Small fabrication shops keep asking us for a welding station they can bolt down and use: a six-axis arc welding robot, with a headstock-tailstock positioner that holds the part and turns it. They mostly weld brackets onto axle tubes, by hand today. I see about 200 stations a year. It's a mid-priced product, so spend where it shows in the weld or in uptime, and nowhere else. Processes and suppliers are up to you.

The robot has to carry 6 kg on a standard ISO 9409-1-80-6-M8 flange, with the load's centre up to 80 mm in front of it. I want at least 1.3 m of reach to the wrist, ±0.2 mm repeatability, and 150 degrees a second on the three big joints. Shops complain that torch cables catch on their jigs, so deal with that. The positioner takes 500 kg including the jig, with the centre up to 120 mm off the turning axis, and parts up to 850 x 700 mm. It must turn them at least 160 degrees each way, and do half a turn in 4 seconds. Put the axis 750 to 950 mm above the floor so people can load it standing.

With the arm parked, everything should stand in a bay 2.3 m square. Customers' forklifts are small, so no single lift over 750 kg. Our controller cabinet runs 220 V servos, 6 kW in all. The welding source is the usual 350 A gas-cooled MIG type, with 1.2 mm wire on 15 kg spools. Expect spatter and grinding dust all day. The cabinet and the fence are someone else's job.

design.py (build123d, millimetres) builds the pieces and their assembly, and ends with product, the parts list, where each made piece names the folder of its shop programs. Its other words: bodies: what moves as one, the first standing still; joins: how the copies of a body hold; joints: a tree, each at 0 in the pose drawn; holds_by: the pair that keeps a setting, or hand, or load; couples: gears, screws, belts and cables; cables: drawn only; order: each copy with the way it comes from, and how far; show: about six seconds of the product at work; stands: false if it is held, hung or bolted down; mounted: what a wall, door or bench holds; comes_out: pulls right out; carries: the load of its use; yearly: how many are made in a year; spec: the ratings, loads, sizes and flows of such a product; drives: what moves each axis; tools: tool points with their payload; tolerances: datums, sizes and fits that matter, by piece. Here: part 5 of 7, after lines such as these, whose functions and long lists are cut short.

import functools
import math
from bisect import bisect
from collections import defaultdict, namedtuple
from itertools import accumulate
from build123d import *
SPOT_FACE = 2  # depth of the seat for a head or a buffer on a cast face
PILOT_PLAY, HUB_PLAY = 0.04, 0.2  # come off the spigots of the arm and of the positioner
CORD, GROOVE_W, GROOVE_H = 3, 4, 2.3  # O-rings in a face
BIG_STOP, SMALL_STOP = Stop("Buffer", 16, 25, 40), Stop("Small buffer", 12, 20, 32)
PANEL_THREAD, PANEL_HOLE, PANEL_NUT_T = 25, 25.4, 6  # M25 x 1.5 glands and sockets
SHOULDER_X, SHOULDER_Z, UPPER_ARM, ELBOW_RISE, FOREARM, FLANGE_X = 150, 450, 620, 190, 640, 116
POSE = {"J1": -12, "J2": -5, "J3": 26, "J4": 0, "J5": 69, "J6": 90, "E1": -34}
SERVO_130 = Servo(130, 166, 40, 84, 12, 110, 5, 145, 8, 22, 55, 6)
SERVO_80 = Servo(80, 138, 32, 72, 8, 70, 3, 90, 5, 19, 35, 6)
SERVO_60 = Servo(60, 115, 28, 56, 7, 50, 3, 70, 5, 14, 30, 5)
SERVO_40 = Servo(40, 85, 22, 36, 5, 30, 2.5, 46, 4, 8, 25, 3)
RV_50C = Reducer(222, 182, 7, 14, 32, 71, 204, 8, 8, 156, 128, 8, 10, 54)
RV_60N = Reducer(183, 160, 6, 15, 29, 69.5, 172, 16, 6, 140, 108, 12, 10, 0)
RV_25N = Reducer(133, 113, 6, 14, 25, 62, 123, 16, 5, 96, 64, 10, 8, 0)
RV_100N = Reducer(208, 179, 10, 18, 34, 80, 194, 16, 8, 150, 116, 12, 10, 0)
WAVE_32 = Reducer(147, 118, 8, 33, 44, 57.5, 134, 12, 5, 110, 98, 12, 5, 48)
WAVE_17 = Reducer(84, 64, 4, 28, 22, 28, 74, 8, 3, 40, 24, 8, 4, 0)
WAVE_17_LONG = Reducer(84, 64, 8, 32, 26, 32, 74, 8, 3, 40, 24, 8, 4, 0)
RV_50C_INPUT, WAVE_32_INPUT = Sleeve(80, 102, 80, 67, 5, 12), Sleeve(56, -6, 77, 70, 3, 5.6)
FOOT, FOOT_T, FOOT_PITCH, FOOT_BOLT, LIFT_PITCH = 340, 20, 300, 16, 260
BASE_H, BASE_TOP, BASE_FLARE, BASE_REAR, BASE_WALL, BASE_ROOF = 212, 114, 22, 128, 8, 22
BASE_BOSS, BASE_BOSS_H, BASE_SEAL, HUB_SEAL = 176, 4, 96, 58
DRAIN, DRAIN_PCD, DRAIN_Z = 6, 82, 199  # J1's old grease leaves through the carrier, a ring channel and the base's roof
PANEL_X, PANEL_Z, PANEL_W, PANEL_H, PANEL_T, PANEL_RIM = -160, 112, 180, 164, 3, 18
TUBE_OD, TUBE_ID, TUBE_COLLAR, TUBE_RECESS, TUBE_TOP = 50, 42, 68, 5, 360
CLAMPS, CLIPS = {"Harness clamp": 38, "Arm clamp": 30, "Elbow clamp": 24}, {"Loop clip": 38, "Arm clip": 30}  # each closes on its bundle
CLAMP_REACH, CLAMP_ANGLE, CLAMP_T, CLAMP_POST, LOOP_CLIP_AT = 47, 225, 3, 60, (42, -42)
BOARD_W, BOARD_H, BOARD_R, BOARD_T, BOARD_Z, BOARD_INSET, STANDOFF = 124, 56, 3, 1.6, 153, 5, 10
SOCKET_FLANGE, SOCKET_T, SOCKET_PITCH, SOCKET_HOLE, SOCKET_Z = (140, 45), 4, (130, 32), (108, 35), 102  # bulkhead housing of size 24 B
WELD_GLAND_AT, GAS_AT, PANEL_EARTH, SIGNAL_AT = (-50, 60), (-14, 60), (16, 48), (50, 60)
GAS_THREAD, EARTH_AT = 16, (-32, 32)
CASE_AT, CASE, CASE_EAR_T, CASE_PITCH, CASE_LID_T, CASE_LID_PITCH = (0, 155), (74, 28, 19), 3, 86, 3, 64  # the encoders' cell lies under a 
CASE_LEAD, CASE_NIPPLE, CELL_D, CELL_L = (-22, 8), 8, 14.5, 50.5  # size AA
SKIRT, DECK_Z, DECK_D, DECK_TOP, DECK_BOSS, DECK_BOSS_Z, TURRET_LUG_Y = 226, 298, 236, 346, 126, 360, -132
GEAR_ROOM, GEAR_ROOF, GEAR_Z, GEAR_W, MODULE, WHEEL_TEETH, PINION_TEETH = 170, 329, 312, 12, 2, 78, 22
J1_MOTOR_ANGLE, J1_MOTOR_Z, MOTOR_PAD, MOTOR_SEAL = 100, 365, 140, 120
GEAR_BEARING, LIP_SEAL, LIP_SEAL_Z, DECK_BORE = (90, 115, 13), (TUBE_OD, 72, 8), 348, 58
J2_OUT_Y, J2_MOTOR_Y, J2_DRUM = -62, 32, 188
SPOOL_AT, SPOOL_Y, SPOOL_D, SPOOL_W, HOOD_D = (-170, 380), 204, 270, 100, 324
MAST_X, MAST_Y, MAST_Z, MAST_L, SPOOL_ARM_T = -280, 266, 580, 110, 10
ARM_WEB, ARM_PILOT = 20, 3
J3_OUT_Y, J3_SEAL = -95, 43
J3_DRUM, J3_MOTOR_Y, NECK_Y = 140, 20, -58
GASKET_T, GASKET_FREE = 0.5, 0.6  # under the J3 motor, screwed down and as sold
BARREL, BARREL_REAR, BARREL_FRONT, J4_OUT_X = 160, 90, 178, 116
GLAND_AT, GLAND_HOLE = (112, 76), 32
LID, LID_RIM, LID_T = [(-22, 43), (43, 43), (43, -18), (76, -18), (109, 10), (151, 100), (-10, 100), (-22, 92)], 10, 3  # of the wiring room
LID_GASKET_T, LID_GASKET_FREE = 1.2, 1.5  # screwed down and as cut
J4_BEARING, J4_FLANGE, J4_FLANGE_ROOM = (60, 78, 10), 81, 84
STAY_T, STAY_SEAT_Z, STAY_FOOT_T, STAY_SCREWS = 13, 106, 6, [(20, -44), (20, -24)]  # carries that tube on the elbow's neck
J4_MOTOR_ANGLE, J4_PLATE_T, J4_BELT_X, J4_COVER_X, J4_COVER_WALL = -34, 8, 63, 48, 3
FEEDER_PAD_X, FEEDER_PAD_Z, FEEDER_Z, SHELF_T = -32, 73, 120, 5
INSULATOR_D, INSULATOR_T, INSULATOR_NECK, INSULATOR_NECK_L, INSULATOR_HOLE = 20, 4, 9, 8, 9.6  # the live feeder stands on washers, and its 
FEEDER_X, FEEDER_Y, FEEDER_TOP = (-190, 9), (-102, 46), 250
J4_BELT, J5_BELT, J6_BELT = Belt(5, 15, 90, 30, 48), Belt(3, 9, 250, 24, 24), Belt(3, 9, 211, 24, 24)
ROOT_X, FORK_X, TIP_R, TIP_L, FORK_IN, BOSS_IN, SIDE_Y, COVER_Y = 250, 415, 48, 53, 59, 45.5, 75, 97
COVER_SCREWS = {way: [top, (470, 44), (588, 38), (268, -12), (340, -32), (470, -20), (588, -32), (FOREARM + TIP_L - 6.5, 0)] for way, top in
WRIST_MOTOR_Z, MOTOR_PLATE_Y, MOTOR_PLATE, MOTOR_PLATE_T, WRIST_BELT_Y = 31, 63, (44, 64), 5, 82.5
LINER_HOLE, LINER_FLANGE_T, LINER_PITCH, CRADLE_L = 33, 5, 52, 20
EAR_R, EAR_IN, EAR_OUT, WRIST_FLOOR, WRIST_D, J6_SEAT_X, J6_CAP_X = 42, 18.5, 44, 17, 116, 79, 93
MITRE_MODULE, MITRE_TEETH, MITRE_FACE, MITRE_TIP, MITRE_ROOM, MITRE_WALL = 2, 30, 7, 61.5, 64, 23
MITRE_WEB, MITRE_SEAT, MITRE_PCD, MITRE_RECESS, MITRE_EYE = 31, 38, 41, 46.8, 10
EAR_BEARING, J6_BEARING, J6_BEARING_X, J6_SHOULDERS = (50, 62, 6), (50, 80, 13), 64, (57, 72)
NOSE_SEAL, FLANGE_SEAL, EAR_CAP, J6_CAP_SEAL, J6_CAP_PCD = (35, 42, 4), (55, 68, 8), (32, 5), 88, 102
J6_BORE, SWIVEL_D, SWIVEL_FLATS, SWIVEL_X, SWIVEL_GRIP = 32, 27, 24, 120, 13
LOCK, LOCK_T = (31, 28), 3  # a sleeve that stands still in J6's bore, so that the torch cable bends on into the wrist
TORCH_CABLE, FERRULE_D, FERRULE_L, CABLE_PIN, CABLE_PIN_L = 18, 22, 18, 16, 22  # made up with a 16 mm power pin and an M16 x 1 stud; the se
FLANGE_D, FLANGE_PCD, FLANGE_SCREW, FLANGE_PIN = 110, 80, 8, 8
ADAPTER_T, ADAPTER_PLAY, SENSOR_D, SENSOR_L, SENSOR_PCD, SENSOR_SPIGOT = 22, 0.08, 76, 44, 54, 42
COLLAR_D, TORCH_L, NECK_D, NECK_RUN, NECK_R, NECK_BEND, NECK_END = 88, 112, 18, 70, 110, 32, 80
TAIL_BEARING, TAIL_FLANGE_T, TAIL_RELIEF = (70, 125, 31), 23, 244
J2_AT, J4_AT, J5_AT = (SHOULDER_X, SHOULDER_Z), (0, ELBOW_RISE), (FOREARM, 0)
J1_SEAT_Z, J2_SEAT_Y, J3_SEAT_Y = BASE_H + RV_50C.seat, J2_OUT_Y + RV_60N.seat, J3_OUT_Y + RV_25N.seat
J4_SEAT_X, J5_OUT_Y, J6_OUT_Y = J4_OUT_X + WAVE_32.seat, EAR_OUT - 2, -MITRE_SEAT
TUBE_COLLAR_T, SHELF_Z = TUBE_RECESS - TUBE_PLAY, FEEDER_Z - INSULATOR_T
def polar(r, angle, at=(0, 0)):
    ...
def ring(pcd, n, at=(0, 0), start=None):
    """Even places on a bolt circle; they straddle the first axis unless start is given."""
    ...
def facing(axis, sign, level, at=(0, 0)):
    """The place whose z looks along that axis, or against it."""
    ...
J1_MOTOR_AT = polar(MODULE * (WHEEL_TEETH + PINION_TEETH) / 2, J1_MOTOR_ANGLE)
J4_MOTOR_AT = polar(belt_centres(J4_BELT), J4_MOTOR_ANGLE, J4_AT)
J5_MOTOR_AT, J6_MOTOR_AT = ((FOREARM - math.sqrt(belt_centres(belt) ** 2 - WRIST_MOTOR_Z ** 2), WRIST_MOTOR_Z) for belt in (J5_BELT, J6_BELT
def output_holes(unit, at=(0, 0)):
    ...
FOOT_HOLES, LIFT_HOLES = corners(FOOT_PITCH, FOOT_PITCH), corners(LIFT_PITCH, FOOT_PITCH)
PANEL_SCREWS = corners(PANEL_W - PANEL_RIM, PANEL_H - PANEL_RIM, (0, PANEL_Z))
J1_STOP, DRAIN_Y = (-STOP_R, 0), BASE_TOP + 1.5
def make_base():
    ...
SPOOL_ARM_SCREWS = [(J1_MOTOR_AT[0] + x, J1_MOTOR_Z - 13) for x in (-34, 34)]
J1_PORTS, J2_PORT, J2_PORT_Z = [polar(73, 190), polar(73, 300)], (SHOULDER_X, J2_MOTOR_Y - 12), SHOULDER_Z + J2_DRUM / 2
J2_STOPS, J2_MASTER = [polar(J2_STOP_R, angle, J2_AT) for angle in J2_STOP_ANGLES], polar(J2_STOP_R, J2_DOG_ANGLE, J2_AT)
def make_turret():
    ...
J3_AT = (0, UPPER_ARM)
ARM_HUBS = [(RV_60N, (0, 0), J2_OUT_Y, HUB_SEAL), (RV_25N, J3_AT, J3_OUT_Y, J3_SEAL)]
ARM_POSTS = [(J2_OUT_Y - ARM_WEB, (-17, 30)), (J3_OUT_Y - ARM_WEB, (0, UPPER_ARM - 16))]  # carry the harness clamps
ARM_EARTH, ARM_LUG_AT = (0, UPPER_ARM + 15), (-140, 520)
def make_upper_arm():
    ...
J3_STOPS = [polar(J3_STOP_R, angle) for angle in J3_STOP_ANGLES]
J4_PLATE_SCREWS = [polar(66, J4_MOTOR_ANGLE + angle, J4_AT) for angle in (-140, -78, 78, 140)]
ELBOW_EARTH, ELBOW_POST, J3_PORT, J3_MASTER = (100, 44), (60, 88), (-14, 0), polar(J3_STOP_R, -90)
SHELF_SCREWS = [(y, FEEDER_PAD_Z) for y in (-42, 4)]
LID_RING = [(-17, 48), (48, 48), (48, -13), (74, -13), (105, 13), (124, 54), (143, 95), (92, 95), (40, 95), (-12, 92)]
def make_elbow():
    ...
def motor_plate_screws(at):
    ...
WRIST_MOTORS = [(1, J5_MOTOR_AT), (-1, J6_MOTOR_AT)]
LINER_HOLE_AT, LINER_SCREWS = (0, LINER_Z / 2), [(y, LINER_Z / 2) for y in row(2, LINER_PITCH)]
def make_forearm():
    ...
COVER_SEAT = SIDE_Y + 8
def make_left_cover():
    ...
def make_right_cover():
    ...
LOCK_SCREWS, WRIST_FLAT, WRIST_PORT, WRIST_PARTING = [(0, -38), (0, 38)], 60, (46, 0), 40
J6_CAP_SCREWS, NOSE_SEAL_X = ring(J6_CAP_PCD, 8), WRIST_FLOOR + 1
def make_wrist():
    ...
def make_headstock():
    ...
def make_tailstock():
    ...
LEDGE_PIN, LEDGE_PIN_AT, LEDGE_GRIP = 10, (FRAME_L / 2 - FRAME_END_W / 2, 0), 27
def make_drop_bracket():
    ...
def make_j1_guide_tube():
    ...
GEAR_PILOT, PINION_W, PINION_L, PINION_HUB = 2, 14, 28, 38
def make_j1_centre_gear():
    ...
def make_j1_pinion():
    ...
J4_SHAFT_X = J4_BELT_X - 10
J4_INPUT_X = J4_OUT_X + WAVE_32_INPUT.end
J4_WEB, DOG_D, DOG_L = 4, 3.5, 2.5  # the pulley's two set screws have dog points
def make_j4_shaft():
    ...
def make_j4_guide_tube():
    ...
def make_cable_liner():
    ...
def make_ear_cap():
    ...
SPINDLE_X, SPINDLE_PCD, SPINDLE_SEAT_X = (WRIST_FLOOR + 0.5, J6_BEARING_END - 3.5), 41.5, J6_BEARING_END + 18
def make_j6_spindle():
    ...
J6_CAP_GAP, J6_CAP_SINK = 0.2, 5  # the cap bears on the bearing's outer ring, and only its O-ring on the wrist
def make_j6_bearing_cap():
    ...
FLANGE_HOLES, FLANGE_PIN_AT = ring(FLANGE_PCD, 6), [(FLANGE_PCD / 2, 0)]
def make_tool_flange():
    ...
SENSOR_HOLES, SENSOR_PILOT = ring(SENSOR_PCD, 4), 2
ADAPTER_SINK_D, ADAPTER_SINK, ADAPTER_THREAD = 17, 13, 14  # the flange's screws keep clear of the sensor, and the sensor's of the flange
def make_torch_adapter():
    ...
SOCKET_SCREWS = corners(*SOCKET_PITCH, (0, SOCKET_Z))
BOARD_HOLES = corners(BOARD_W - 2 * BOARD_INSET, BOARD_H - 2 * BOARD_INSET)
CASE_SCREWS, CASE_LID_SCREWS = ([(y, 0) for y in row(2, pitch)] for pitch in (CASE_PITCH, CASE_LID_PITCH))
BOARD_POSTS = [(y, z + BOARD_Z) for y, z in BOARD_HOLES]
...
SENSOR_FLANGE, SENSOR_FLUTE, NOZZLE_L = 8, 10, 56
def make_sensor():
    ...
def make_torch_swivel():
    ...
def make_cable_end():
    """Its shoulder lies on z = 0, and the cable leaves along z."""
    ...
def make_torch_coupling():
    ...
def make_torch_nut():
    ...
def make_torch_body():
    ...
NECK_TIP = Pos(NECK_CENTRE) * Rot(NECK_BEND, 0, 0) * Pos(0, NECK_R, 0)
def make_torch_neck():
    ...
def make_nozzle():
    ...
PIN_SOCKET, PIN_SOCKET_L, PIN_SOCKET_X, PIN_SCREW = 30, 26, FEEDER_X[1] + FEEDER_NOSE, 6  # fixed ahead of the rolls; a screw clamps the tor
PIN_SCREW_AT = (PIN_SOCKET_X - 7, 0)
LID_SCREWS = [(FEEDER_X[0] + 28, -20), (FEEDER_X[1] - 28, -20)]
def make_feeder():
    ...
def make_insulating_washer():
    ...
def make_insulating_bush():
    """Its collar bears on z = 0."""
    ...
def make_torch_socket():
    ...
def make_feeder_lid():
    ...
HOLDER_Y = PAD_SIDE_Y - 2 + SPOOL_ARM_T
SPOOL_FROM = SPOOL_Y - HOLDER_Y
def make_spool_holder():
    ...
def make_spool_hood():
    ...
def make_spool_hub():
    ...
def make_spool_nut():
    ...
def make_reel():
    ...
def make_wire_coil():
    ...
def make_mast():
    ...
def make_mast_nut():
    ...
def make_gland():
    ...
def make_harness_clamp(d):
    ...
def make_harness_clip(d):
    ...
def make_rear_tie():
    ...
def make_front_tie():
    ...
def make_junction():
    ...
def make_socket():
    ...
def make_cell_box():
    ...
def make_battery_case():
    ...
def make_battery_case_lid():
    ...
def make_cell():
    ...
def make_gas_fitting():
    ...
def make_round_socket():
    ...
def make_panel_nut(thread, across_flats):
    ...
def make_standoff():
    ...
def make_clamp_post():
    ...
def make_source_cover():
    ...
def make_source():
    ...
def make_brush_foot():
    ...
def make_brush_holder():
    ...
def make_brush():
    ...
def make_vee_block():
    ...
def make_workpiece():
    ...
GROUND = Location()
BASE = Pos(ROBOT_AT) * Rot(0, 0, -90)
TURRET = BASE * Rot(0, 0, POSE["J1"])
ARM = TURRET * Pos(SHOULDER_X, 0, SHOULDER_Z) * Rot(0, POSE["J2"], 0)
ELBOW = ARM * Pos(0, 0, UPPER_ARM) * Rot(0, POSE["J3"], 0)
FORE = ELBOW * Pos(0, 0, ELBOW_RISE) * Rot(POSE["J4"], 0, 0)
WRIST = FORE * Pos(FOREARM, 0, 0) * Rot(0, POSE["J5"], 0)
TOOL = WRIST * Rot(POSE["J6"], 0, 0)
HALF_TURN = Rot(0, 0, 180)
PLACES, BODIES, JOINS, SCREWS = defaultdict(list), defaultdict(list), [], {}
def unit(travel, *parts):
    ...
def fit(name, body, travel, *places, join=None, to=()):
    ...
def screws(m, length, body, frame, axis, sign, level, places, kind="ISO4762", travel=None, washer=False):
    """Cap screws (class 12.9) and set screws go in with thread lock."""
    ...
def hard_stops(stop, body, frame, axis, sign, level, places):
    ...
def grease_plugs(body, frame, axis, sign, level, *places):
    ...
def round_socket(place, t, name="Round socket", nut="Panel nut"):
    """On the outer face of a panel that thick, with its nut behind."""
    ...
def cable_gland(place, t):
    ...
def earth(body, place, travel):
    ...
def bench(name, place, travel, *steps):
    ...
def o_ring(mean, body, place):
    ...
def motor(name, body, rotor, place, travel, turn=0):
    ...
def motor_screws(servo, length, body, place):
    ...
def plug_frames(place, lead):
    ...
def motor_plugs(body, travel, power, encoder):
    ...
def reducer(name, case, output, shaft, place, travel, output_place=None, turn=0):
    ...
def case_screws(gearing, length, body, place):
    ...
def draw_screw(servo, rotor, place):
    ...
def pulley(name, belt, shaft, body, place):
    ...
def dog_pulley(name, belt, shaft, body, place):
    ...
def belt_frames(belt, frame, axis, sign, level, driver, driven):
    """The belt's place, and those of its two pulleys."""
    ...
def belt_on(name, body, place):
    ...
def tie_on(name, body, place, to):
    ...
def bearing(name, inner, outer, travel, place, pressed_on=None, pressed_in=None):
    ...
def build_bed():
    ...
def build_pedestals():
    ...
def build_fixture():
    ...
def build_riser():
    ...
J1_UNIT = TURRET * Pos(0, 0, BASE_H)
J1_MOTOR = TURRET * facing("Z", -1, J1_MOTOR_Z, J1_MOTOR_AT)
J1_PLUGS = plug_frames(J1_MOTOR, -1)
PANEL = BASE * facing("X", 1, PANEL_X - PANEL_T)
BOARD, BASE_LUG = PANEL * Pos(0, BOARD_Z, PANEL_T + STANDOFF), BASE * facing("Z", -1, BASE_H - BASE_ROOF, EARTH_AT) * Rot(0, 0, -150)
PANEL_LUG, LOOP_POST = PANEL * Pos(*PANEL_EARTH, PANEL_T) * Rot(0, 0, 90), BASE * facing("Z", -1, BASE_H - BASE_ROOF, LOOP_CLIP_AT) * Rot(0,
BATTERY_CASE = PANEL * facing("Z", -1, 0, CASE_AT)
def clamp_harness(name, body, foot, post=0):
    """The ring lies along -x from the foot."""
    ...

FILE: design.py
def build_j1():
    wheel, mesh = TURRET * Rot(0, 0, J1_MOTOR_ANGLE) * Pos(0, 0, GEAR_Z), J1_MOTOR_ANGLE + 180 / PINION_TEETH
    pinion = TURRET * Pos(*J1_MOTOR_AT, GEAR_Z - 1) * Rot(0, 0, mesh)
    collar = BASE * Pos(0, 0, BASE_H - TUBE_RECESS)
    steps = fit("Base", "ground", 40, BASE) + o_ring(HUB_SEAL, "ground", collar) + fit("J1 guide tube", "ground", 40, collar) + o_ring(BASE_SEAL, "ground", BASE * Pos(0, 0, BASE_H))
    steps += hard_stops(BIG_STOP, "ground", BASE, "Z", 1, BASE_H + BASE_BOSS_H, [J1_STOP]) + earth("ground", BASE_LUG, 200) + grease_plugs("ground", BASE, "Y", 1, DRAIN_Y, (0, DRAIN_Z))
    steps += bench("turret", TURRET, 180,
                   fit("Turret", "turret", 40, TURRET),
                   fit("J1 lip seal", "turret", 140, TURRET * facing("Z", -1, LIP_SEAL_Z + LIP_SEAL[2]), join="press", to=["Turret-1"]),
                   bench("J1 reducer", TURRET, -140,
                         reducer("J1", "turret", "ground", "J1 input", J1_UNIT, 40, BASE * Pos(0, 0, BASE_H), J1_MOTOR_ANGLE),
                         fit("J1 centre gear", "J1 input", 30, wheel),
                         screws(5, 20, "J1 input", wheel, "Z", 1, GEAR_W, ring(RV_50C_INPUT.pcd, 6), travel=50),
                         bearing("Gear bearing", "J1 input", "turret", 30, TURRET * Pos(0, 0, GEAR_ROOF), "J1 centre gear-1")),
                   case_screws(RV_50C, 35, "turret", J1_UNIT),
                   clamp_harness("Harness clamp", "turret", TURRET * Pos(0, 0, DECK_BOSS_Z) * Rot(0, 0, CLAMP_ANGLE) * Pos(CLAMP_REACH, 0)),
                   grease_plugs("turret", TURRET, "Z", 1, DECK_TOP, *J1_PORTS),
                   grease_plugs("turret", TURRET, "Z", 1, J2_PORT_Z, J2_PORT),
                   hard_stops(BIG_STOP, "turret", TURRET, "Y", -1, J2_SEAT_Y, J2_STOPS))
    steps += screws(10, 35, "ground", BASE, "Z", -1, BASE_H - BASE_ROOF + SPOT_FACE, output_holes(RV_50C), travel=250) + clamp_harness("Loop clip", "ground", LOOP_POST, CLAMP_POST)
    steps += o_ring(MOTOR_SEAL, "turret", TURRET * Pos(*J1_MOTOR_AT, J1_MOTOR_Z))
    steps += bench("J1 motor", TURRET, 200,
                   motor("J1 motor", "turret", "J1 rotor", J1_MOTOR, 40, -mesh),
                   fit("J1 pinion", "J1 rotor", -50, pinion),
                   screws(5, 8, "J1 rotor", pinion, "Y", 1, PINION_HUB / 2 - PILOT_PLAY / 4, [(0, PINION_L - 7)], "ISO4026"))
    steps += motor_screws(SERVO_130, 25, "turret", J1_MOTOR) + motor_plugs("turret", 60, *J1_PLUGS)
    steps += bench("connector plate", PANEL, -80,
                   fit("Connector plate", "ground", 20, PANEL),
                   fit("Harness socket", "ground", 40, PANEL * facing("Z", -1, 0, (0, SOCKET_Z))),
                   screws(4, 8, "ground", PANEL, "Z", -1, -SOCKET_T, SOCKET_SCREWS, travel=50),
                   round_socket(PANEL * facing("Z", -1, 0, SIGNAL_AT), PANEL_T, "Signal socket"),
                   round_socket(PANEL * facing("Z", -1, 0, GAS_AT), PANEL_T, "Gas fitting", "Gas fitting nut"),
                   cable_gland(PANEL * facing("Z", -1, 0, WELD_GLAND_AT), PANEL_T),
                   earth("ground", PANEL_LUG, 30),
                   fit("Standoff", "ground", 20, *(PANEL * Pos(*at, PANEL_T) for at in BOARD_POSTS)),
                   screws(3, 8, "ground", PANEL, "Z", -1, 0, BOARD_POSTS),
                   fit("Battery case", "ground", 30, BATTERY_CASE),
                   screws(4, 8, "ground", BATTERY_CASE, "Z", 1, CASE_EAR_T, CASE_SCREWS, travel=40),
                   fit("Battery board", "ground", 20, BOARD),
                   screws(3, 6, "ground", BOARD, "Z", 1, BOARD_T, BOARD_HOLES))
    steps += screws(5, 12, "ground", PANEL, "Z", -1, 0, PANEL_SCREWS, "ISO7380") + fit("Encoder cell", "ground", [(0, 30, 0)], BATTERY_CASE * facing("X", 1, -CELL_L / 2, (0, CASE[2] - CELL_D / 2 - 0.3)))
    return steps + fit("Battery case lid", "ground", 20, BATTERY_CASE) + screws(3, 8, "ground", BATTERY_CASE, "Z", 1, CASE[2] + CASE_LID_T, CASE_LID_SCREWS)


# J2 and J3
J2_UNIT, J2_MOTOR = TURRET * facing("Y", 1, J2_OUT_Y, J2_AT), TURRET * facing("Y", -1, J2_MOTOR_Y, J2_AT) * HALF_TURN
J2_PLUGS = plug_frames(J2_MOTOR, 1)
J3_UNIT, J3_MOTOR = ELBOW * facing("Y", 1, J3_OUT_Y), ELBOW * facing("Y", -1, J3_MOTOR_Y + GASKET_T)


def build_j2():
    return (reducer("J2", "turret", "upper arm", "J2 rotor", J2_UNIT, -120, ARM * facing("Y", 1, J2_OUT_Y)) + case_screws(RV_60N, 25, "turret", J2_UNIT)
            + o_ring(MOTOR_SEAL, "turret", TURRET * facing("Y", 1, J2_MOTOR_Y, J2_AT))
            + motor("Main motor", "turret", "J2 rotor", J2_MOTOR, -220, 180) + motor_screws(SERVO_130, 25, "turret", J2_MOTOR) + draw_screw(SERVO_130, "J2 rotor", J2_MOTOR) + motor_plugs("turret", 40, *J2_PLUGS)
            + bench("upper arm", J2_UNIT, -160, fit("Upper arm", "upper arm", 40, ARM),
                    *(o_ring(seal, "upper arm", ARM * facing("Y", 1, y, at)) + grease_plugs("upper arm", ARM, "Y", -1, y - ARM_WEB, at) for _, at, y, seal in ARM_HUBS))
            + screws(10, 35, "upper arm", ARM, "Y", -1, J2_OUT_Y - ARM_WEB + SPOT_FACE, output_holes(RV_60N), travel=140))


GLAND, ELBOW_LUG = ELBOW * facing("Y", -1, NECK_Y + SPOT_FACE, GLAND_AT), ELBOW * facing("Y", 1, NECK_Y + 10, ELBOW_EARTH) * Rot(0, 0, -110)
JUNCTION, ARM_LUG = ELBOW * facing("Y", -1, J3_MOTOR_Y), ARM * facing("Y", -1, J3_OUT_Y - ARM_WEB, ARM_EARTH) * Rot(0, 0, 172)
ARM_CLIP, ARM_CLAMP = (ARM * facing("Y", -1, y + SPOT_FACE, at) * Rot(0, 0, turn) for (y, at), turn in zip(ARM_POSTS, (180, 90)))
ELBOW_CLAMP = ELBOW * facing("Y", -1, NECK_Y, ELBOW_POST) * Rot(0, 0, -112)


def build_elbow():
    lid = -LID_GASKET_T - LID_T
    steps = fit("Elbow", "elbow", 40, ELBOW) + reducer("J3", "elbow", "upper arm", "J3 rotor", J3_UNIT, -100, ARM * facing("Y", 1, J3_OUT_Y, J3_AT)) + case_screws(RV_25N, 25, "elbow", J3_UNIT)
    steps += fit("Motor gasket", "elbow", -60, J3_MOTOR) + grease_plugs("elbow", ELBOW, "X", -1, -J3_DRUM / 2 - 1, J3_PORT)
    steps += hard_stops(SMALL_STOP, "elbow", ELBOW, "Y", -1, NECK_Y + SPOT_FACE, J3_STOPS) + fit("Conduit gland", "elbow", 60, GLAND) + earth("elbow", ELBOW_LUG, 120)
    steps += bench("junction", JUNCTION, -40,
                   fit("Harness junction", "elbow", 20, JUNCTION),
                   fit("Junction gasket", "elbow", -20, JUNCTION * Pos(0, 0, -(LID_GASKET_T + LID_GASKET_FREE) / 2)),
                   fit("Junction lid", "elbow", -20, JUNCTION * Pos(0, 0, lid)),
                   screws(4, 10, "elbow", JUNCTION, "Z", -1, lid, JUNCTION_SCREWS))
    steps += screws(4, 12, "elbow", JUNCTION, "Z", -1, lid, LID_RING)
    steps += motor("J3 motor", "elbow", "J3 rotor", J3_MOTOR, -140) + motor_screws(SERVO_80, 20, "elbow", J3_MOTOR) + draw_screw(SERVO_80, "J3 rotor", J3_MOTOR)
    steps = bench("elbow", J3_UNIT, 200, steps) + screws(8, 30, "upper arm", ARM, "Y", -1, J3_OUT_Y - ARM_WEB + SPOT_FACE, output_holes(RV_25N, J3_AT), travel=120) + earth("upper arm", ARM_LUG, 100)
    return steps + clamp_harness("Arm clip", "upper arm", ARM_CLIP, CLAMP_POST) + clamp_harness("Arm clamp", "upper arm", ARM_CLAMP, CLAMP_POST) + clamp_harness("Elbow clamp", "elbow", ELBOW_CLAMP, CLAMP_POST)


# J4. The reducer's case turns with the forearm, and its output is screwed to the elbow from behind.
J4_UNIT, J4_PLATE = FORE * facing("X", 1, J4_OUT_X), ELBOW * facing("X", 1, BARREL_REAR - J4_PLATE_T)
J4_MOTOR = ELBOW * facing("X", -1, BARREL_REAR, J4_MOTOR_AT) * Rot(0, 0, -J4_MOTOR_ANGLE)
J4_LOOP, J4_DRIVER, J4_DRIVEN = belt_frames(J4_BELT, ELBOW, "X", -1, J4_BELT_X, J4_MOTOR_AT, J4_AT)
J4_SHAFT = J4_DRIVEN * facing("Z", -1, J4_BELT_X - J4_SHAFT_X)

def build_j4():
    steps = bench("forearm", FORE, [(200, 0, 0)],
                  fit("Forearm", "forearm", 40, FORE),
                  bench("J4 reducer", J4_UNIT, -160,
                        unit(40, ("J4 reducer case", "forearm", J4_UNIT), ("J4 reducer output", "elbow", ELBOW * facing("X", 1, J4_OUT_X, J4_AT)), ("J4 reducer input", "J4 input", J4_SHAFT * Pos(0, 0, J4_OUT_X - J4_SHAFT_X))),
                        fit("J4 shaft", "J4 input", -30, J4_SHAFT),
                        screws(WAVE_32_INPUT.screw, 8, "J4 input", J4_SHAFT, "Z", -1, J4_INPUT_X - J4_SHAFT_X - J4_WEB, ring(WAVE_32_INPUT.pcd, 6), travel=90)),
                  case_screws(WAVE_32, 25, "forearm", J4_UNIT))
    steps += screws(5, 25, "elbow", ELBOW, "X", -1, BARREL_REAR + 8, output_holes(WAVE_32, J4_AT)) + bearing("Thin bearing", "J4 input", "elbow", -180, ELBOW * facing("X", 1, BARREL_REAR, J4_AT), "J4 shaft-1")
    steps += bench("J4 motor", J4_PLATE, [(0, 0, -45), (60, 200, 0)],
                   fit("J4 motor plate", "elbow", 20, J4_PLATE),
                   unit(-50, ("J4 motor stator", "elbow", J4_MOTOR), ("J4 motor rotor", "J4 rotor", J4_DRIVER * Pos(0, 0, J4_BELT_X - BARREL_REAR))),
                   motor_screws(SERVO_60, 14, "elbow", J4_MOTOR),
                   pulley("J4 motor pulley", J4_BELT, SERVO_60.shaft, "J4 rotor", J4_DRIVER))
    steps += screws(5, 20, "elbow", J4_PLATE, "Z", -1, 0, J4_PLATE_SCREWS, washer=True) + dog_pulley("J4 pulley", J4_BELT, J4_BEARING[0], "J4 input", J4_DRIVEN) + belt_on("J4 belt", "elbow", J4_LOOP)
    for way, cover in ((-1, "J4 pulley cover"), (1, "J4 belt cover")):
        steps += fit(cover, "elbow", [(0, 0, -8), (*polar(way * 170, J4_MOTOR_ANGLE), 0)], ELBOW * facing("X", 1, J4_COVER_X)) + screws(4, 12, "elbow", J4_PLATE, "Z", -1, -5, J4_COVER_SCREWS[way], travel=60)
    steps += fit("J4 guide tube", "elbow", [(-200, 0, 0)], ELBOW) + screws(5, 16, "elbow", ELBOW, "Z", 1, STAY_SEAT_Z + STAY_FOOT_T, STAY_SCREWS, washer=True)
    steps += fit("Cable liner", "forearm", [(400, 0, 0)], FORE) + screws(4, 12, "forearm", FORE, "X", 1, FORK_X + LINER_FLANGE_T, LINER_SCREWS, washer=True)  # the wrist's leads go through the tube first
    steps += tie_on("Rear cable tie", "elbow", ELBOW, "J4 guide tube-1") + tie_on("Front cable tie", "forearm", FORE, "Cable liner-1")
    for name, (plug, at) in JUNCTION_PLUGS.items():
        steps += fit(f"{'Encoder' if 'encoder' in name else 'Feeder' if name == 'feeder' else 'Power'} plug M{plug.thread}", "elbow", 20, JUNCTION * facing("Z", -1, -PLUG_NECK, at))
    return steps


# Wrist
J5_UNIT, J6_UNIT = FORE * facing("Y", 1, J5_OUT_Y, J5_AT), FORE * facing("Y", -1, J6_OUT_Y, J5_AT)
J5_LOOP, J5_DRIVER, J5_DRIVEN = belt_frames(J5_BELT, FORE, "Y", 1, WRIST_BELT_Y, J5_MOTOR_AT, J5_AT)
J6_LOOP, J6_DRIVER, J6_DRIVEN = belt_frames(J6_BELT, FORE, "Y", -1, -WRIST_BELT_Y, J6_MOTOR_AT, J5_AT)
RIGHT_EAR, MITRE = WRIST * facing("Y", -1, 0), WRIST * facing("X", 1, 0)
SPINDLE, ADAPTER, SENSOR = (TOOL * facing("X", 1, x) for x in (0, FLANGE_X, FLANGE_X + ADAPTER_T))
WRIST_PLUGS = [[FORE * facing("Y", -way, way * (MOTOR_PLATE_Y - SERVO_40.body - SERVO_40.cap - PLUG_NECK), (at[0] + x, at[1])) * Rot(0, 0, -way * 90) for x, _ in WRIST_SOCKETS] for way, at in WRIST_MOTORS]


def build_wrist():
    pinion = RIGHT_EAR * Rot(0, 0, 180 / MITRE_TEETH - POSE["J6"])
    steps = bench("wrist", WRIST, [(160, 0, 0)],
                  fit("Wrist", "wrist", 40, WRIST),
                  fit("Spindle seal", "wrist", 80, MITRE * Pos(0, 0, NOSE_SEAL_X), join="press", to=["Wrist-1"]),
                  bench("J6 spindle", SPINDLE, 80,
                        fit("J6 spindle", "tool", 40, SPINDLE),
                        fit("Ring gear shim", "tool", -30, SPINDLE * Pos(0, 0, MITRE_BACK)),
                        fit("Mitre ring gear", "tool", -30, SPINDLE),
                        screws(3, 12, "tool", SPINDLE, "Z", -1, MITRE_WEB, ring(MITRE_PCD, 8)),
                        bearing("J6 bearing", "tool", "wrist", 30, SPINDLE * Pos(0, 0, J6_BEARING_X))),
                  o_ring(J6_CAP_SEAL, "wrist", MITRE * Pos(0, 0, J6_SEAT_X)),
                  bench("J6 cap", MITRE, 30,
                        fit("J6 bearing cap", "wrist", 20, MITRE),
                        fit("Flange seal", "wrist", 30, MITRE * facing("Z", -1, J6_SEAT_X + 1 + FLANGE_SEAL[2]), join="press", to=["J6 bearing cap-1"])),
                  screws(4, 20, "wrist", MITRE, "Z", 1, J6_CAP_X - J6_CAP_SINK, J6_CAP_SCREWS),
                  fit("Tool flange", "tool", 40, SPINDLE),
                  screws(4, 30, "tool", SPINDLE, "Z", 1, SPINDLE_SEAT_X, ring(SPINDLE_PCD, 6, start=0), travel=70),
                  grease_plugs("wrist", WRIST, "Z", -1, -WRIST_FLAT, WRIST_PORT))
    steps += bench("J5 reducer", J5_UNIT, 80,
                   unit(40, ("J5 reducer case", "forearm", J5_UNIT), ("J5 reducer output", "wrist", WRIST * facing("Y", 1, J5_OUT_Y)), ("J5 reducer input", "J5 input", J5_DRIVEN)),
                   pulley("Wrist pulley 8", J5_BELT, SERVO_40.shaft, "J5 input", J5_DRIVEN))
    steps += case_screws(WAVE_17, 12, "forearm", J5_UNIT) + screws(4, 12, "wrist", WRIST, "Y", -1, EAR_OUT - 9, output_holes(WAVE_17), travel=150)
    steps += fit("Ear cap", "wrist", 100, RIGHT_EAR * Pos(0, 0, MITRE_WALL + 1 - EAR_CAP[1]), join="press", to=["Wrist-1"])
    steps += bench("J6 reducer", J6_UNIT, 100,
                   fit("Mitre pinion", "J6 shaft", 40, pinion),
                   bearing("Ear bearing", "J6 shaft", "wrist", 20, pinion * Pos(0, 0, MITRE_SEAT), "Mitre pinion-1"),
                   fit("Pinion shim", "J6 shaft", 20, pinion * Pos(0, 0, MITRE_BACK)),
                   unit(40, ("J6 reducer case", "forearm", J6_UNIT), ("J6 reducer output", "J6 shaft", pinion * Pos(0, 0, MITRE_SEAT)), ("J6 reducer input", "J6 input", J6_DRIVEN)),
                   screws(4, 12, "J6 shaft", pinion, "Z", -1, MITRE_WEB, output_holes(WAVE_17_LONG)),
                   pulley("Wrist pulley 8", J6_BELT, SERVO_40.shaft, "J6 input", J6_DRIVEN))
    steps += case_screws(WAVE_17_LONG, 12, "forearm", J6_UNIT)
    for (way, at), axis, belt, driver in zip(WRIST_MOTORS, ("J5", "J6"), (J5_BELT, J6_BELT), (J5_DRIVER, J6_DRIVER)):
        seat = FORE * facing("Y", way, way * MOTOR_PLATE_Y, at)
        steps += bench(f"{axis} motor", seat, 160,
                       fit("Wrist motor plate", "forearm", 20, FORE * facing("Y", -1, way * MOTOR_PLATE_Y + MOTOR_PLATE_T * (way > 0), at)),
                       unit(-40, ("Wrist motor stator", "forearm", seat), ("Wrist motor rotor", f"{axis} rotor", driver * Pos(0, 0, MOTOR_PLATE_Y - WRIST_BELT_Y))),
                       motor_screws(SERVO_40, 10, "forearm", seat),
                       pulley("Wrist pulley 8", belt, SERVO_40.shaft, f"{axis} rotor", driver))
        steps += screws(4, 12, "forearm", FORE, "Y", way, way * (MOTOR_PLATE_Y + MOTOR_PLATE_T), motor_plate_screws(at), washer=True)
    for power, encoder in WRIST_PLUGS:
        steps += fit("Wrist power plug", "forearm", 40, power) + fit("Wrist encoder plug", "forearm", 40, encoder)
        for plug in (power, encoder):
            steps += screws(PLUG_SCREW, 20, "forearm", plug, "Z", 1, 2 * ANGLE_PLUG_H, [(0, 0)])
    for way, axis, loop, cover in ((1, "J5", J5_LOOP, "Left cover"), (-1, "J6", J6_LOOP, "Right cover")):
        steps += belt_on(f"{axis} belt", "forearm", loop) + fit(cover, "forearm", [(0, way * 40, 0)], FORE) + screws(4, 16, "forearm", FORE, "Y", way, way * COVER_SEAT, COVER_SCREWS[way])
    return steps


# The welding gear on the arm
TORCH = SENSOR * Pos(0, 0, SENSOR_L)
NECK = TORCH * Pos(0, 0, TORCH_L)
NOZZLE = NECK * NECK_TIP * Pos(0, 0, NECK_END - NOZZLE_L)
CABLE_STUD, POWER_PIN = MITRE * facing("Z", -1, SWIVEL_X), ELBOW * facing("X", 1, PIN_SOCKET_X, J4_AT)
SPOOL, MAST = TURRET * facing("Y", 1, HOLDER_Y, SPOOL_AT), TURRET * Pos(MAST_X, MAST_Y, MAST_Z)


def build_welding_gear():
    steps = fit("Flange dowel", "tool", 30, ADAPTER * Pos(*FLANGE_PIN_AT[0], -8), join="press", to=["Tool flange-1"])
    steps += fit("Torch adapter", "tool", 30, ADAPTER) + screws(8, 25, "tool", ADAPTER, "Z", 1, ADAPTER_T - ADAPTER_SINK, FLANGE_HOLES, washer=True)  # 3 N m on the laminate
    steps += fit("Swivel lock", "wrist", -180, MITRE) + screws(3, 8, "wrist", MITRE, "Z", -1, WRIST_FLOOR - LOCK_T, LOCK_SCREWS, travel=120, washer=True)
    steps += bench("sensor", SENSOR, 80,  # the torch cable is screwed into the swivel, and goes in through wrist and liner with its pin first
                   unit(40, ("Collision sensor", "tool", SENSOR), ("Torch swivel", "wrist", MITRE)),
                   fit("Torch cable stud", "wrist", 40, CABLE_STUD))
    steps += screws(5, 20, "tool", SENSOR, "Z", 1, SENSOR_FLANGE, SENSOR_HOLES, travel=90)  # 1.5 N m in the laminate
    steps += unit(40, ("Torch coupling", "tool", TORCH), ("Torch nut", "tool", TORCH), ("Torch body", "tool", TORCH), ("Torch neck", "tool", NECK), ("Torch nozzle", "tool", NOZZLE))
    steps += bench("feeder", ELBOW, [(-160, 0, 0)],
                   fit("Feeder shelf", "elbow", 40, ELBOW * facing("Z", -1, SHELF_Z, (SHELF_X, 0))),
                   fit("Insulating washer", "feeder", 20, *(ELBOW * Pos(*at, SHELF_Z) for at in FEEDER_SCREWS)),
                   fit("Insulating bush", "feeder", -20, *(ELBOW * Pos(*at, SHELF_Z - SHELF_T) for at in FEEDER_SCREWS)),
                   unit(40, ("Wire feeder", "feeder", ELBOW), ("Wire feeder lid", "feeder", ELBOW), ("Torch socket", "feeder", ELBOW)),
                   screws(5, 12, "feeder", ELBOW, "Z", 1, FEEDER_TOP, LID_SCREWS, "ISO7380"),
                   screws(6, 25, "feeder", ELBOW, "Z", -1, SHELF_Z - SHELF_T - INSULATOR_T, FEEDER_SCREWS, travel=80, washer=True),  # 1.4 N m on the bushes
                   fit("Torch cable pin", "feeder", 40, POWER_PIN),
                   screws(PIN_SCREW, 16, "feeder", ELBOW, "Z", 1, ELBOW_RISE + CABLE_PIN / 2 + 16, [PIN_SCREW_AT]))
    steps += screws(8, 20, "elbow", ELBOW, "X", -1, SHELF_X - SHELF_T, SHELF_SCREWS, travel=180)
    steps += bench("spool arm", SPOOL, 60,
                   fit("Spool arm", "turret", 20, TURRET * Plane((MAST_X, HOLDER_Y - SPOOL_ARM_T, MAST_Z), (0, 0, 1), (0, 1, 0)).location),
                   fit("Wire mast", "turret", 40, MAST),
                   fit("Mast nut", "turret", -30, MAST * Pos(0, 0, -SPOOL_ARM_T - 8)))
    steps += screws(8, 20, "turret", TURRET, "Y", 1, HOLDER_Y, SPOOL_ARM_SCREWS)
    steps += unit(160, ("Spool holder", "turret", SPOOL), ("Spool hood", "turret", SPOOL), ("Spool hub", "spool", SPOOL))
    steps += screws(8, 20, "turret", TURRET, "Y", -1, HOLDER_Y - SPOOL_ARM_T, SPOOL_SCREWS)
    reel = SPOOL * Pos(0, 0, SPOOL_FROM)
    return steps + unit(160, ("Wire reel", "spool", reel), ("Welding wire", "spool", reel)) + fit("Spool nut", "spool", 40, reel * Pos(0, 0, SPOOL_W))


ORDER = build_riser() + build_bed() + build_pedestals() + build_fixture()
ORDER += bench("robot", GROUND, 100, build_j1(), build_j2(), build_elbow(), build_j4(), build_wrist(), build_welding_gear())
ORDER += screws(FOOT_BOLT, 35, "ground", BASE, "Z", 1, FOOT_T - SPOT_FACE, FOOT_HOLES)

O_RINGS = {f"O-ring {mean - CORD}x{CORD}": mean for mean in (BASE_SEAL, MOTOR_SEAL, HUB_SEAL, J3_SEAL, J6_CAP_SEAL)}

if __name__ == "__main__":
    assembly = Compound(children=[
        PLACES["Riser foot"][0] * make_riser_foot(),  # Riser foot-1
        PLACES["Riser column"][0] * make_riser_column(),  # Riser column-1
        *[place * make_riser_gusset() for place in PLACES["Riser gusset"]],  # Riser gusset
        PLACES["Riser top"][0] * make_riser_top(),  # Riser top-1
        PLACES["Floor plate"][0] * make_floor_plate(),  # Floor plate-1
        *[place * make_washer(16) for place in PLACES["Washer M16"]],  # Washer M16
        *[place * make_dowel(12, 30) for place in PLACES["Foot dowel"]],  # Foot dowel
        PLACES["Welding source"][0] * make_source(),  # Welding source-1
        PLACES["Welding source cover"][0] * make_source_cover(),  # Welding source cover-1
        *[place * make_bed_rail() for place in PLACES["Bed rail"]],  # Bed rail
        *[place * make_bed_tie() for place in PLACES["Bed tie"]],  # Bed tie
        PLACES["Bed deck"][0] * make_bed_deck(),  # Bed deck-1
        *[place * make_bed_seat() for place in PLACES["Bed seat"]],  # Bed seat
        *[place * make_bed_end() for place in PLACES["Bed end"]],  # Bed end
        *[place * make_bed_gusset() for place in PLACES["Bed gusset"]],  # Bed gusset
        *[place * make_bed_foot() for place in PLACES["Bed foot"]],  # Bed foot
        *[place * make_floor_pad() for place in PLACES["Floor pad"]],  # Floor pad
        *[place * make_shim() for place in PLACES["Shim"]],  # Shim
        PLACES["Headstock"][0] * make_headstock(),  # Headstock-1
        *[place * make_earth_lug() for place in PLACES["Earth lug"]],  # Earth lug
        *[place * make_lock_washer() for place in PLACES["Lock washer"]],  # Lock washer
        PLACES["Battery box"][0] * make_cell_box(),  # Battery box-1
        PLACES["E1 reducer case"][0] * make_reducer_case(RV_100N),  # E1 reducer case-1
        PLACES["E1 reducer output"][0] * make_reducer_output(RV_100N),  # E1 reducer output-1
        PLACES["E1 reducer input"][0] * make_input_gear(RV_100N, SERVO_130, RV_100N.length),  # E1 reducer input-1
        *[place * make_servo_case(SERVO_130) for place in PLACES["Main motor stator"]],  # Main motor stator
        *[place * make_servo_shaft(SERVO_130) for place in PLACES["Main motor rotor"]],  # Main motor rotor
        *[place * make_motor_plug() for place in PLACES["Motor plug"]],  # Motor plug
        *[place * make_motor_plug() for place in PLACES["Encoder plug M23"]],  # Encoder plug M23
        PLACES["Faceplate"][0] * make_faceplate(),  # Faceplate-1
        *[place * make_o_ring(O_RINGS["O-ring 55x3"]) for place in PLACES["O-ring 55x3"]],  # O-ring 55x3
        PLACES["Tailstock"][0] * make_tailstock(),  # Tailstock-1
        PLACES["Tail bearing housing"][0] * make_tail_bearing_housing(),  # Tail bearing housing-1
        PLACES["Tail flange"][0] * make_tail_flange(),  # Tail flange-1
        PLACES["Tail bearing outer ring"][0] * make_ring(TAIL_BEARING, True),  # Tail bearing outer ring-1
        PLACES["Tail bearing inner ring"][0] * make_ring(TAIL_BEARING, False),  # Tail bearing inner ring-1
        PLACES["Spindle bush"][0] * make_spindle_bush(),  # Spindle bush-1
        PLACES["Earth spindle"][0] * make_earth_spindle(),  # Earth spindle-1
        PLACES["Earth plug"][0] * make_earth_plug(),  # Earth plug-1
        PLACES["Earth brush foot"][0] * make_brush_foot(),  # Earth brush foot-1
        PLACES["Earth brush holder"][0] * make_brush_holder(),  # Earth brush holder-1
        PLACES["Earth brush"][0] * make_brush(),  # Earth brush-1
        *[place * make_end_cover() for place in PLACES["End cover"]],  # End cover
        PLACES["Round socket"][0] * make_round_socket(),  # Round socket-1
        *[place * make_panel_nut(PANEL_THREAD, 32) for place in PLACES["Panel nut"]],  # Panel nut
        PLACES["Headstock cover"][0] * make_headstock_cover(),  # Headstock cover-1
        *[place * make_cable_gland_body() for place in PLACES["Cable gland body"]],  # Cable gland body
        *[place * make_cable_gland_seal() for place in PLACES["Cable gland seal"]],  # Cable gland seal
        *[place * make_cable_gland_dome_nut() for place in PLACES["Cable gland dome nut"]],  # Cable gland dome nut
        *[place * make_cable_gland_locknut() for place in PLACES["Cable gland locknut"]],  # Cable gland locknut
        PLACES["Tailstock cover"][0] * make_tailstock_cover(),  # Tailstock cover-1
        *[place * make_drop_bracket() for place in PLACES["Drop bracket"]],  # Drop bracket
        *[place * make_dowel(LEDGE_PIN, 30) for place in PLACES["Ledge dowel"]],  # Ledge dowel
        PLACES["Frame deck"][0] * make_frame_deck(),  # Frame deck-1
        *[place * make_frame_inner_end() for place in PLACES["Frame inner end"]],  # Frame inner end
        *[place * make_frame_inner_side() for place in PLACES["Frame inner side"]],  # Frame inner side
        *[place * make_frame_rail_sole() for place in PLACES["Frame rail sole"]],  # Frame rail sole
        *[place * make_frame_end_sole() for place in PLACES["Frame end sole"]],  # Frame end sole
        *[place * make_frame_pad() for place in PLACES["Frame pad"]],  # Frame pad
        *[place * make_frame_end() for place in PLACES["Frame end"]],  # Frame end
        *[place * make_frame_side() for place in PLACES["Frame side"]],  # Frame side
        PLACES["Name plate"][0] * make_name_plate(),  # Name plate-1
        PLACES["Jig beam"][0] * make_jig_beam(),  # Jig beam-1
        *[place * make_jig_stop() for place in PLACES["Jig stop"]],  # Jig stop
        PLACES["Jig post"][0] * make_jig_post(),  # Jig post-1
        PLACES["Vee block"][0] * make_vee_block(),  # Vee block-1
        PLACES["Earth saddle"][0] * make_earth_saddle(),  # Earth saddle-1
        PLACES["Weld lug"][0] * make_weld_lug(),  # Weld lug-1
        *[place * make_dowel(JIG_PIN, 20) for place in PLACES["Jig dowel"]],  # Jig dowel
        PLACES["Workpiece"][0] * make_workpiece(),  # Workpiece-1
        PLACES["Base"][0] * make_base(),  # Base-1
        PLACES["J1 guide tube"][0] * make_j1_guide_tube(),  # J1 guide tube-1
        PLACES["O-ring 93x3"][0] * make_o_ring(O_RINGS["O-ring 93x3"]),  # O-ring 93x3-1
        *[place * make_buffer(BIG_STOP) for place in PLACES["Buffer"]],  # Buffer
        PLACES["Turret"][0] * make_turret(),  # Turret-1
        PLACES["J1 lip seal"][0] * make_lip_seal(LIP_SEAL),  # J1 lip seal-1
        PLACES["J1 reducer case"][0] * make_reducer_case(RV_50C),  # J1 reducer case-1
        PLACES["J1 reducer output"][0] * make_reducer_output(RV_50C),  # J1 reducer output-1
        PLACES["J1 reducer input"][0] * make_hollow_input(RV_50C, RV_50C_INPUT),  # J1 reducer input-1
        PLACES["J1 centre gear"][0] * make_j1_centre_gear(),  # J1 centre gear-1
        PLACES["Gear bearing outer ring"][0] * make_ring(GEAR_BEARING, True),  # Gear bearing outer ring-1
        PLACES["Gear bearing inner ring"][0] * make_ring(GEAR_BEARING, False),  # Gear bearing inner ring-1
        PLACES["Harness clamp"][0] * make_harness_clamp(CLAMPS["Harness clamp"]),  # Harness clamp-1
        *[place * make_port_plug() for place in PLACES["Grease plug"]],  # Grease plug
        *[place * make_clamp_post() for place in PLACES["Clamp post"]],  # Clamp post
        PLACES["Loop clip"][0] * make_harness_clip(CLIPS["Loop clip"]),  # Loop clip-1
        *[place * make_o_ring(O_RINGS["O-ring 117x3"]) for place in PLACES["O-ring 117x3"]],  # O-ring 117x3
        PLACES["J1 motor stator"][0] * make_servo_case(SERVO_130),  # J1 motor stator-1
        PLACES["J1 motor rotor"][0] * make_servo_shaft(SERVO_130),  # J1 motor rotor-1
        PLACES["J1 pinion"][0] * make_j1_pinion(),  # J1 pinion-1
        PLACES["Connector plate"][0] * make_connector_plate(),  # Connector plate-1
        PLACES["Harness socket"][0] * make_socket(),  # Harness socket-1
        PLACES["Signal socket"][0] * make_round_socket(),  # Signal socket-1
        PLACES["Gas fitting"][0] * make_gas_fitting(),  # Gas fitting-1
        PLACES["Gas fitting nut"][0] * make_panel_nut(GAS_THREAD, 19),  # Gas fitting nut-1
        *[place * make_standoff() for place in PLACES["Standoff"]],  # Standoff
        PLACES["Battery board"][0] * make_battery_board(),  # Battery board-1
        PLACES["Battery case"][0] * make_battery_case(),  # Battery case-1
        PLACES["Encoder cell"][0] * make_cell(),  # Encoder cell-1
        PLACES["Battery case lid"][0] * make_battery_case_lid(),  # Battery case lid-1
        PLACES["J2 reducer case"][0] * make_reducer_case(RV_60N),  # J2 reducer case-1
        PLACES["J2 reducer output"][0] * make_reducer_output(RV_60N),  # J2 reducer output-1
        PLACES["J2 reducer input"][0] * make_input_gear(RV_60N, SERVO_130, J2_MOTOR_Y - J2_OUT_Y),  # J2 reducer input-1
        PLACES["Upper arm"][0] * make_upper_arm(),  # Upper arm-1
        PLACES["O-ring 40x3"][0] * make_o_ring(O_RINGS["O-ring 40x3"]),  # O-ring 40x3-1
        PLACES["Elbow"][0] * make_elbow(),  # Elbow-1
        PLACES["J3 reducer case"][0] * make_reducer_case(RV_25N),  # J3 reducer case-1
        PLACES["J3 reducer output"][0] * make_reducer_output(RV_25N),  # J3 reducer output-1
        PLACES["J3 reducer input"][0] * make_input_gear(RV_25N, SERVO_80, J3_MOTOR_Y + GASKET_T - J3_OUT_Y),  # J3 reducer input-1
        PLACES["Motor gasket"][0] * make_motor_gasket(),  # Motor gasket-1
        *[place * make_buffer(SMALL_STOP) for place in PLACES["Small buffer"]],  # Small buffer
        PLACES["Conduit gland"][0] * make_gland(),  # Conduit gland-1
        PLACES["Harness junction"][0] * make_junction(),  # Harness junction-1
        PLACES["Junction gasket"][0] * make_junction_gasket(),  # Junction gasket-1
        PLACES["Junction lid"][0] * make_junction_lid(),  # Junction lid-1
        PLACES["J3 motor stator"][0] * make_servo_case(SERVO_80),  # J3 motor stator-1
        PLACES["J3 motor rotor"][0] * make_servo_shaft(SERVO_80),  # J3 motor rotor-1
        PLACES["Arm clip"][0] * make_harness_clip(CLIPS["Arm clip"]),  # Arm clip-1
        PLACES["Arm clamp"][0] * make_harness_clamp(CLAMPS["Arm clamp"]),  # Arm clamp-1
        PLACES["Elbow clamp"][0] * make_harness_clamp(CLAMPS["Elbow clamp"]),  # Elbow clamp-1
        PLACES["Forearm"][0] * make_forearm(),  # Forearm-1
        PLACES["J4 guide tube"][0] * make_j4_guide_tube(),  # J4 guide tube-1
        PLACES["Cable liner"][0] * make_cable_liner(),  # Cable liner-1
        PLACES["Rear cable tie"][0] * make_rear_tie(),  # Rear cable tie-1
        PLACES["Front cable tie"][0] * make_front_tie(),  # Front cable tie-1
        PLACES["J4 reducer case"][0] * make_reducer_case(WAVE_32),  # J4 reducer case-1
        PLACES["J4 reducer output"][0] * make_reducer_output(WAVE_32),  # J4 reducer output-1
        PLACES["J4 reducer input"][0] * make_hollow_input(WAVE_32, WAVE_32_INPUT),  # J4 reducer input-1
        PLACES["J4 shaft"][0] * make_j4_shaft(),  # J4 shaft-1
        PLACES["Thin bearing outer ring"][0] * make_ring(J4_BEARING, True),  # Thin bearing outer ring-1
        PLACES["Thin bearing inner ring"][0] * make_ring(J4_BEARING, False),  # Thin bearing inner ring-1
        PLACES["J4 motor plate"][0] * make_j4_motor_plate(),  # J4 motor plate-1
        PLACES["J4 motor stator"][0] * make_servo_case(SERVO_60),  # J4 motor stator-1
        PLACES["J4 motor rotor"][0] * make_servo_shaft(SERVO_60),  # J4 motor rotor-1
        PLACES["J4 motor pulley"][0] * make_pulley(J4_BELT, J4_BELT.driver, SERVO_60.shaft, SERVO_60),  # J4 motor pulley-1
        *[place * make_washer(5) for place in PLACES["Washer M5"]],  # Washer M5
        PLACES["J4 pulley"][0] * make_pulley(J4_BELT, J4_BELT.driven, J4_BEARING[0]),  # J4 pulley-1
        *[place * make_dog_screw(5, 8) for place in PLACES["Dog point screw M5x8 with thread lock"]],  # Dog point screw M5x8 with thread lock
        PLACES["J4 belt"][0] * make_belt(J4_BELT),  # J4 belt-1
        PLACES["J4 pulley cover"][0] * make_j4_pulley_cover(),  # J4 pulley cover-1
        PLACES["J4 belt cover"][0] * make_j4_belt_cover(),  # J4 belt cover-1
        *[place * make_straight_plug(M12) for place in PLACES["Power plug M12"]],  # Power plug M12
        *[place * make_straight_plug(M12) for place in PLACES["Encoder plug M12"]],  # Encoder plug M12
        PLACES["Power plug M17"][0] * make_straight_plug(M17),  # Power plug M17-1
        PLACES["Feeder plug M17"][0] * make_straight_plug(M17),  # Feeder plug M17-1
        PLACES["Wrist"][0] * make_wrist(),  # Wrist-1
        PLACES["Spindle seal"][0] * make_lip_seal(NOSE_SEAL),  # Spindle seal-1
        PLACES["J6 spindle"][0] * make_j6_spindle(),  # J6 spindle-1
        PLACES["Ring gear shim"][0] * make_ring_gear_shim(),  # Ring gear shim-1
        PLACES["Mitre ring gear"][0] * make_mitre_ring(),  # Mitre ring gear-1
        PLACES["J6 bearing outer ring"][0] * make_ring(J6_BEARING, True),  # J6 bearing outer ring-1
        PLACES["J6 bearing inner ring"][0] * make_ring(J6_BEARING, False),  # J6 bearing inner ring-1
        PLACES["O-ring 85x3"][0] * make_o_ring(O_RINGS["O-ring 85x3"]),  # O-ring 85x3-1
        PLACES["J6 bearing cap"][0] * make_j6_bearing_cap(),  # J6 bearing cap-1
        PLACES["Flange seal"][0] * make_lip_seal(FLANGE_SEAL),  # Flange seal-1
        PLACES["Tool flange"][0] * make_tool_flange(),  # Tool flange-1

        PLACES["J5 reducer case"][0] * make_reducer_case(WAVE_17),  # J5 reducer case-1
        PLACES["J5 reducer output"][0] * make_reducer_output(WAVE_17),  # J5 reducer output-1
        PLACES["J5 reducer input"][0] * make_wrist_input(),  # J5 reducer input-1
        *[place * make_pulley(J5_BELT, J5_BELT.driver, SERVO_40.shaft, SERVO_40) for place in PLACES["Wrist pulley 8"]],  # Wrist pulley 8
        PLACES["Ear cap"][0] * make_ear_cap(),  # Ear cap-1
        PLACES["Mitre pinion"][0] * make_mitre_pinion(),  # Mitre pinion-1
        PLACES["Pinion shim"][0] * make_pinion_shim(),  # Pinion shim-1
        PLACES["Ear bearing outer ring"][0] * make_ring(EAR_BEARING, True),  # Ear bearing outer ring-1
        PLACES["Ear bearing inner ring"][0] * make_ring(EAR_BEARING, False),  # Ear bearing inner ring-1
        PLACES["J6 reducer case"][0] * make_reducer_case(WAVE_17_LONG),  # J6 reducer case-1
        PLACES["J6 reducer output"][0] * make_reducer_output(WAVE_17_LONG),  # J6 reducer output-1
        PLACES["J6 reducer input"][0] * make_wrist_input(),  # J6 reducer input-1
        *[place * make_wrist_motor_plate() for place in PLACES["Wrist motor plate"]],  # Wrist motor plate
        *[place * make_servo_case(SERVO_40) for place in PLACES["Wrist motor stator"]],  # Wrist motor stator
        *[place * make_servo_shaft(SERVO_40) for place in PLACES["Wrist motor rotor"]],  # Wrist motor rotor
        *[place * make_washer(4) for place in PLACES["Washer M4"]],  # Washer M4
        *[place * make_angle_plug() for place in PLACES["Wrist power plug"]],  # Wrist power plug
        *[place * make_angle_plug() for place in PLACES["Wrist encoder plug"]],  # Wrist encoder plug
        PLACES["J5 belt"][0] * make_belt(J5_BELT),  # J5 belt-1
        PLACES["Left cover"][0] * make_left_cover(),  # Left cover-1
        PLACES["J6 belt"][0] * make_belt(J6_BELT),  # J6 belt-1
        PLACES["Right cover"][0] * make_right_cover(),  # Right cover-1
        PLACES["Flange dowel"][0] * make_dowel(FLANGE_PIN, 16),  # Flange dowel-1
        PLACES["Torch adapter"][0] * make_torch_adapter(),  # Torch adapter-1
        *[place * make_washer(8) for place in PLACES["Washer M8"]],  # Washer M8
        PLACES["Collision sensor"][0] * make_sensor(),  # Collision sensor-1
        PLACES["Torch swivel"][0] * make_torch_swivel(),  # Torch swivel-1
        PLACES["Swivel lock"][0] * make_swivel_lock(),  # Swivel lock-1
        *[place * make_washer(3) for place in PLACES["Washer M3"]],  # Washer M3
        PLACES["Torch cable stud"][0] * make_cable_end(),  # Torch cable stud-1
        PLACES["Torch coupling"][0] * make_torch_coupling(),  # Torch coupling-1
        PLACES["Torch nut"][0] * make_torch_nut(),  # Torch nut-1
        PLACES["Torch body"][0] * make_torch_body(),  # Torch body-1
        PLACES["Torch neck"][0] * make_torch_neck(),  # Torch neck-1
        PLACES["Torch nozzle"][0] * make_nozzle(),  # Torch nozzle-1
        PLACES["Feeder shelf"][0] * make_feeder_shelf(),  # Feeder shelf-1
        *[place * make_insulating_washer() for place in PLACES["Insulating washer"]],  # Insulating washer
        *[place * make_insulating_bush() for place in PLACES["Insulating bush"]],  # Insulating bush
        PLACES["Wire feeder"][0] * make_feeder(),  # Wire feeder-1
        PLACES["Wire feeder lid"][0] * make_feeder_lid(),  # Wire feeder lid-1
        PLACES["Torch socket"][0] * make_torch_socket(),  # Torch socket-1
        PLACES["Torch cable pin"][0] * make_cable_end(),  # Torch cable pin-1
        *[place * make_washer(6) for place in PLACES["Washer M6"]],  # Washer M6
        PLACES["Spool arm"][0] * make_spool_arm(),  # Spool arm-1
        PLACES["Wire mast"][0] * make_mast(),  # Wire mast-1
        PLACES["Mast nut"][0] * make_mast_nut(),  # Mast nut-1
        PLACES["Spool holder"][0] * make_spool_holder(),  # Spool holder-1
        PLACES["Spool hood"][0] * make_spool_hood(),  # Spool hood-1
        PLACES["Spool hub"][0] * make_spool_hub(),  # Spool hub-1
        PLACES["Wire reel"][0] * make_reel(),  # Wire reel-1
        PLACES["Welding wire"][0] * make_wire_coil(),  # Welding wire-1
        PLACES["Spool nut"][0] * make_spool_nut(),  # Spool nut-1
        PLACES["Bolt M10x20"][0] * make_screw("ISO4017", 10, 20),  # Bolt M10x20-1
        PLACES["Bolt M12x100"][0] * make_screw("ISO4017", 12, 100),  # Bolt M12x100-1
        *[place * make_screw("ISO4017", 16, 35) for place in PLACES["Bolt M16x35"]],  # Bolt M16x35
        *[place * make_screw("ISO4017", 16, 40) for place in PLACES["Bolt M16x40"]],  # Bolt M16x40
        *[place * make_screw("ISO4017", 16, 45) for place in PLACES["Bolt M16x45"]],  # Bolt M16x45
        *[place * make_screw("ISO4026", 4, 4) for place in PLACES["Set screw M4x4 with thread lock"]],  # Set screw M4x4 with thread lock
        *[place * make_screw("ISO4026", 5, 6) for place in PLACES["Set screw M5x6 with thread lock"]],  # Set screw M5x6 with thread lock
        PLACES["Set screw M5x8 with thread lock"][0] * make_screw("ISO4026", 5, 8),  # Set screw M5x8 with thread lock-1
        *[place * make_screw("ISO4762", 3, 6) for place in PLACES["Cap screw M3x6 with thread lock"]],  # Cap screw M3x6 with thread lock
        *[place * make_screw("ISO4762", 3, 8) for place in PLACES["Cap screw M3x8 with thread lock"]],  # Cap screw M3x8 with thread lock
        *[place * make_screw("ISO4762", 3, 12) for place in PLACES["Cap screw M3x12 with thread lock"]],  # Cap screw M3x12 with thread lock
        *[place * make_screw("ISO4762", 3, 20) for place in PLACES["Cap screw M3x20 with thread lock"]],  # Cap screw M3x20 with thread lock
        *[place * make_screw("ISO4762", 4, 8) for place in PLACES["Cap screw M4x8 with thread lock"]],  # Cap screw M4x8 with thread lock
        *[place * make_screw("ISO4762", 4, 10) for place in PLACES["Cap screw M4x10 with thread lock"]],  # Cap screw M4x10 with thread lock
        *[place * make_screw("ISO4762", 4, 12) for place in PLACES["Cap screw M4x12 with thread lock"]],  # Cap screw M4x12 with thread lock
        *[place * make_screw("ISO4762", 4, 16) for place in PLACES["Cap screw M4x16 with thread lock"]],  # Cap screw M4x16 with thread lock
        *[place * make_screw("ISO4762", 4, 20) for place in PLACES["Cap screw M4x20 with thread lock"]],  # Cap screw M4x20 with thread lock
        *[place * make_screw("ISO4762", 4, 30) for place in PLACES["Cap screw M4x30 with thread lock"]],  # Cap screw M4x30 with thread lock
        *[place * make_screw("ISO4762", 5, 10) for place in PLACES["Cap screw M5x10 with thread lock"]],  # Cap screw M5x10 with thread lock
        *[place * make_screw("ISO4762", 5, 14) for place in PLACES["Cap screw M5x14 with thread lock"]],  # Cap screw M5x14 with thread lock
        *[place * make_screw("ISO4762", 5, 16) for place in PLACES["Cap screw M5x16 with thread lock"]],  # Cap screw M5x16 with thread lock
        *[place * make_screw("ISO4762", 5, 20) for place in PLACES["Cap screw M5x20 with thread lock"]],  # Cap screw M5x20 with thread lock
        *[place * make_screw("ISO4762", 5, 25) for place in PLACES["Cap screw M5x25 with thread lock"]],  # Cap screw M5x25 with thread lock
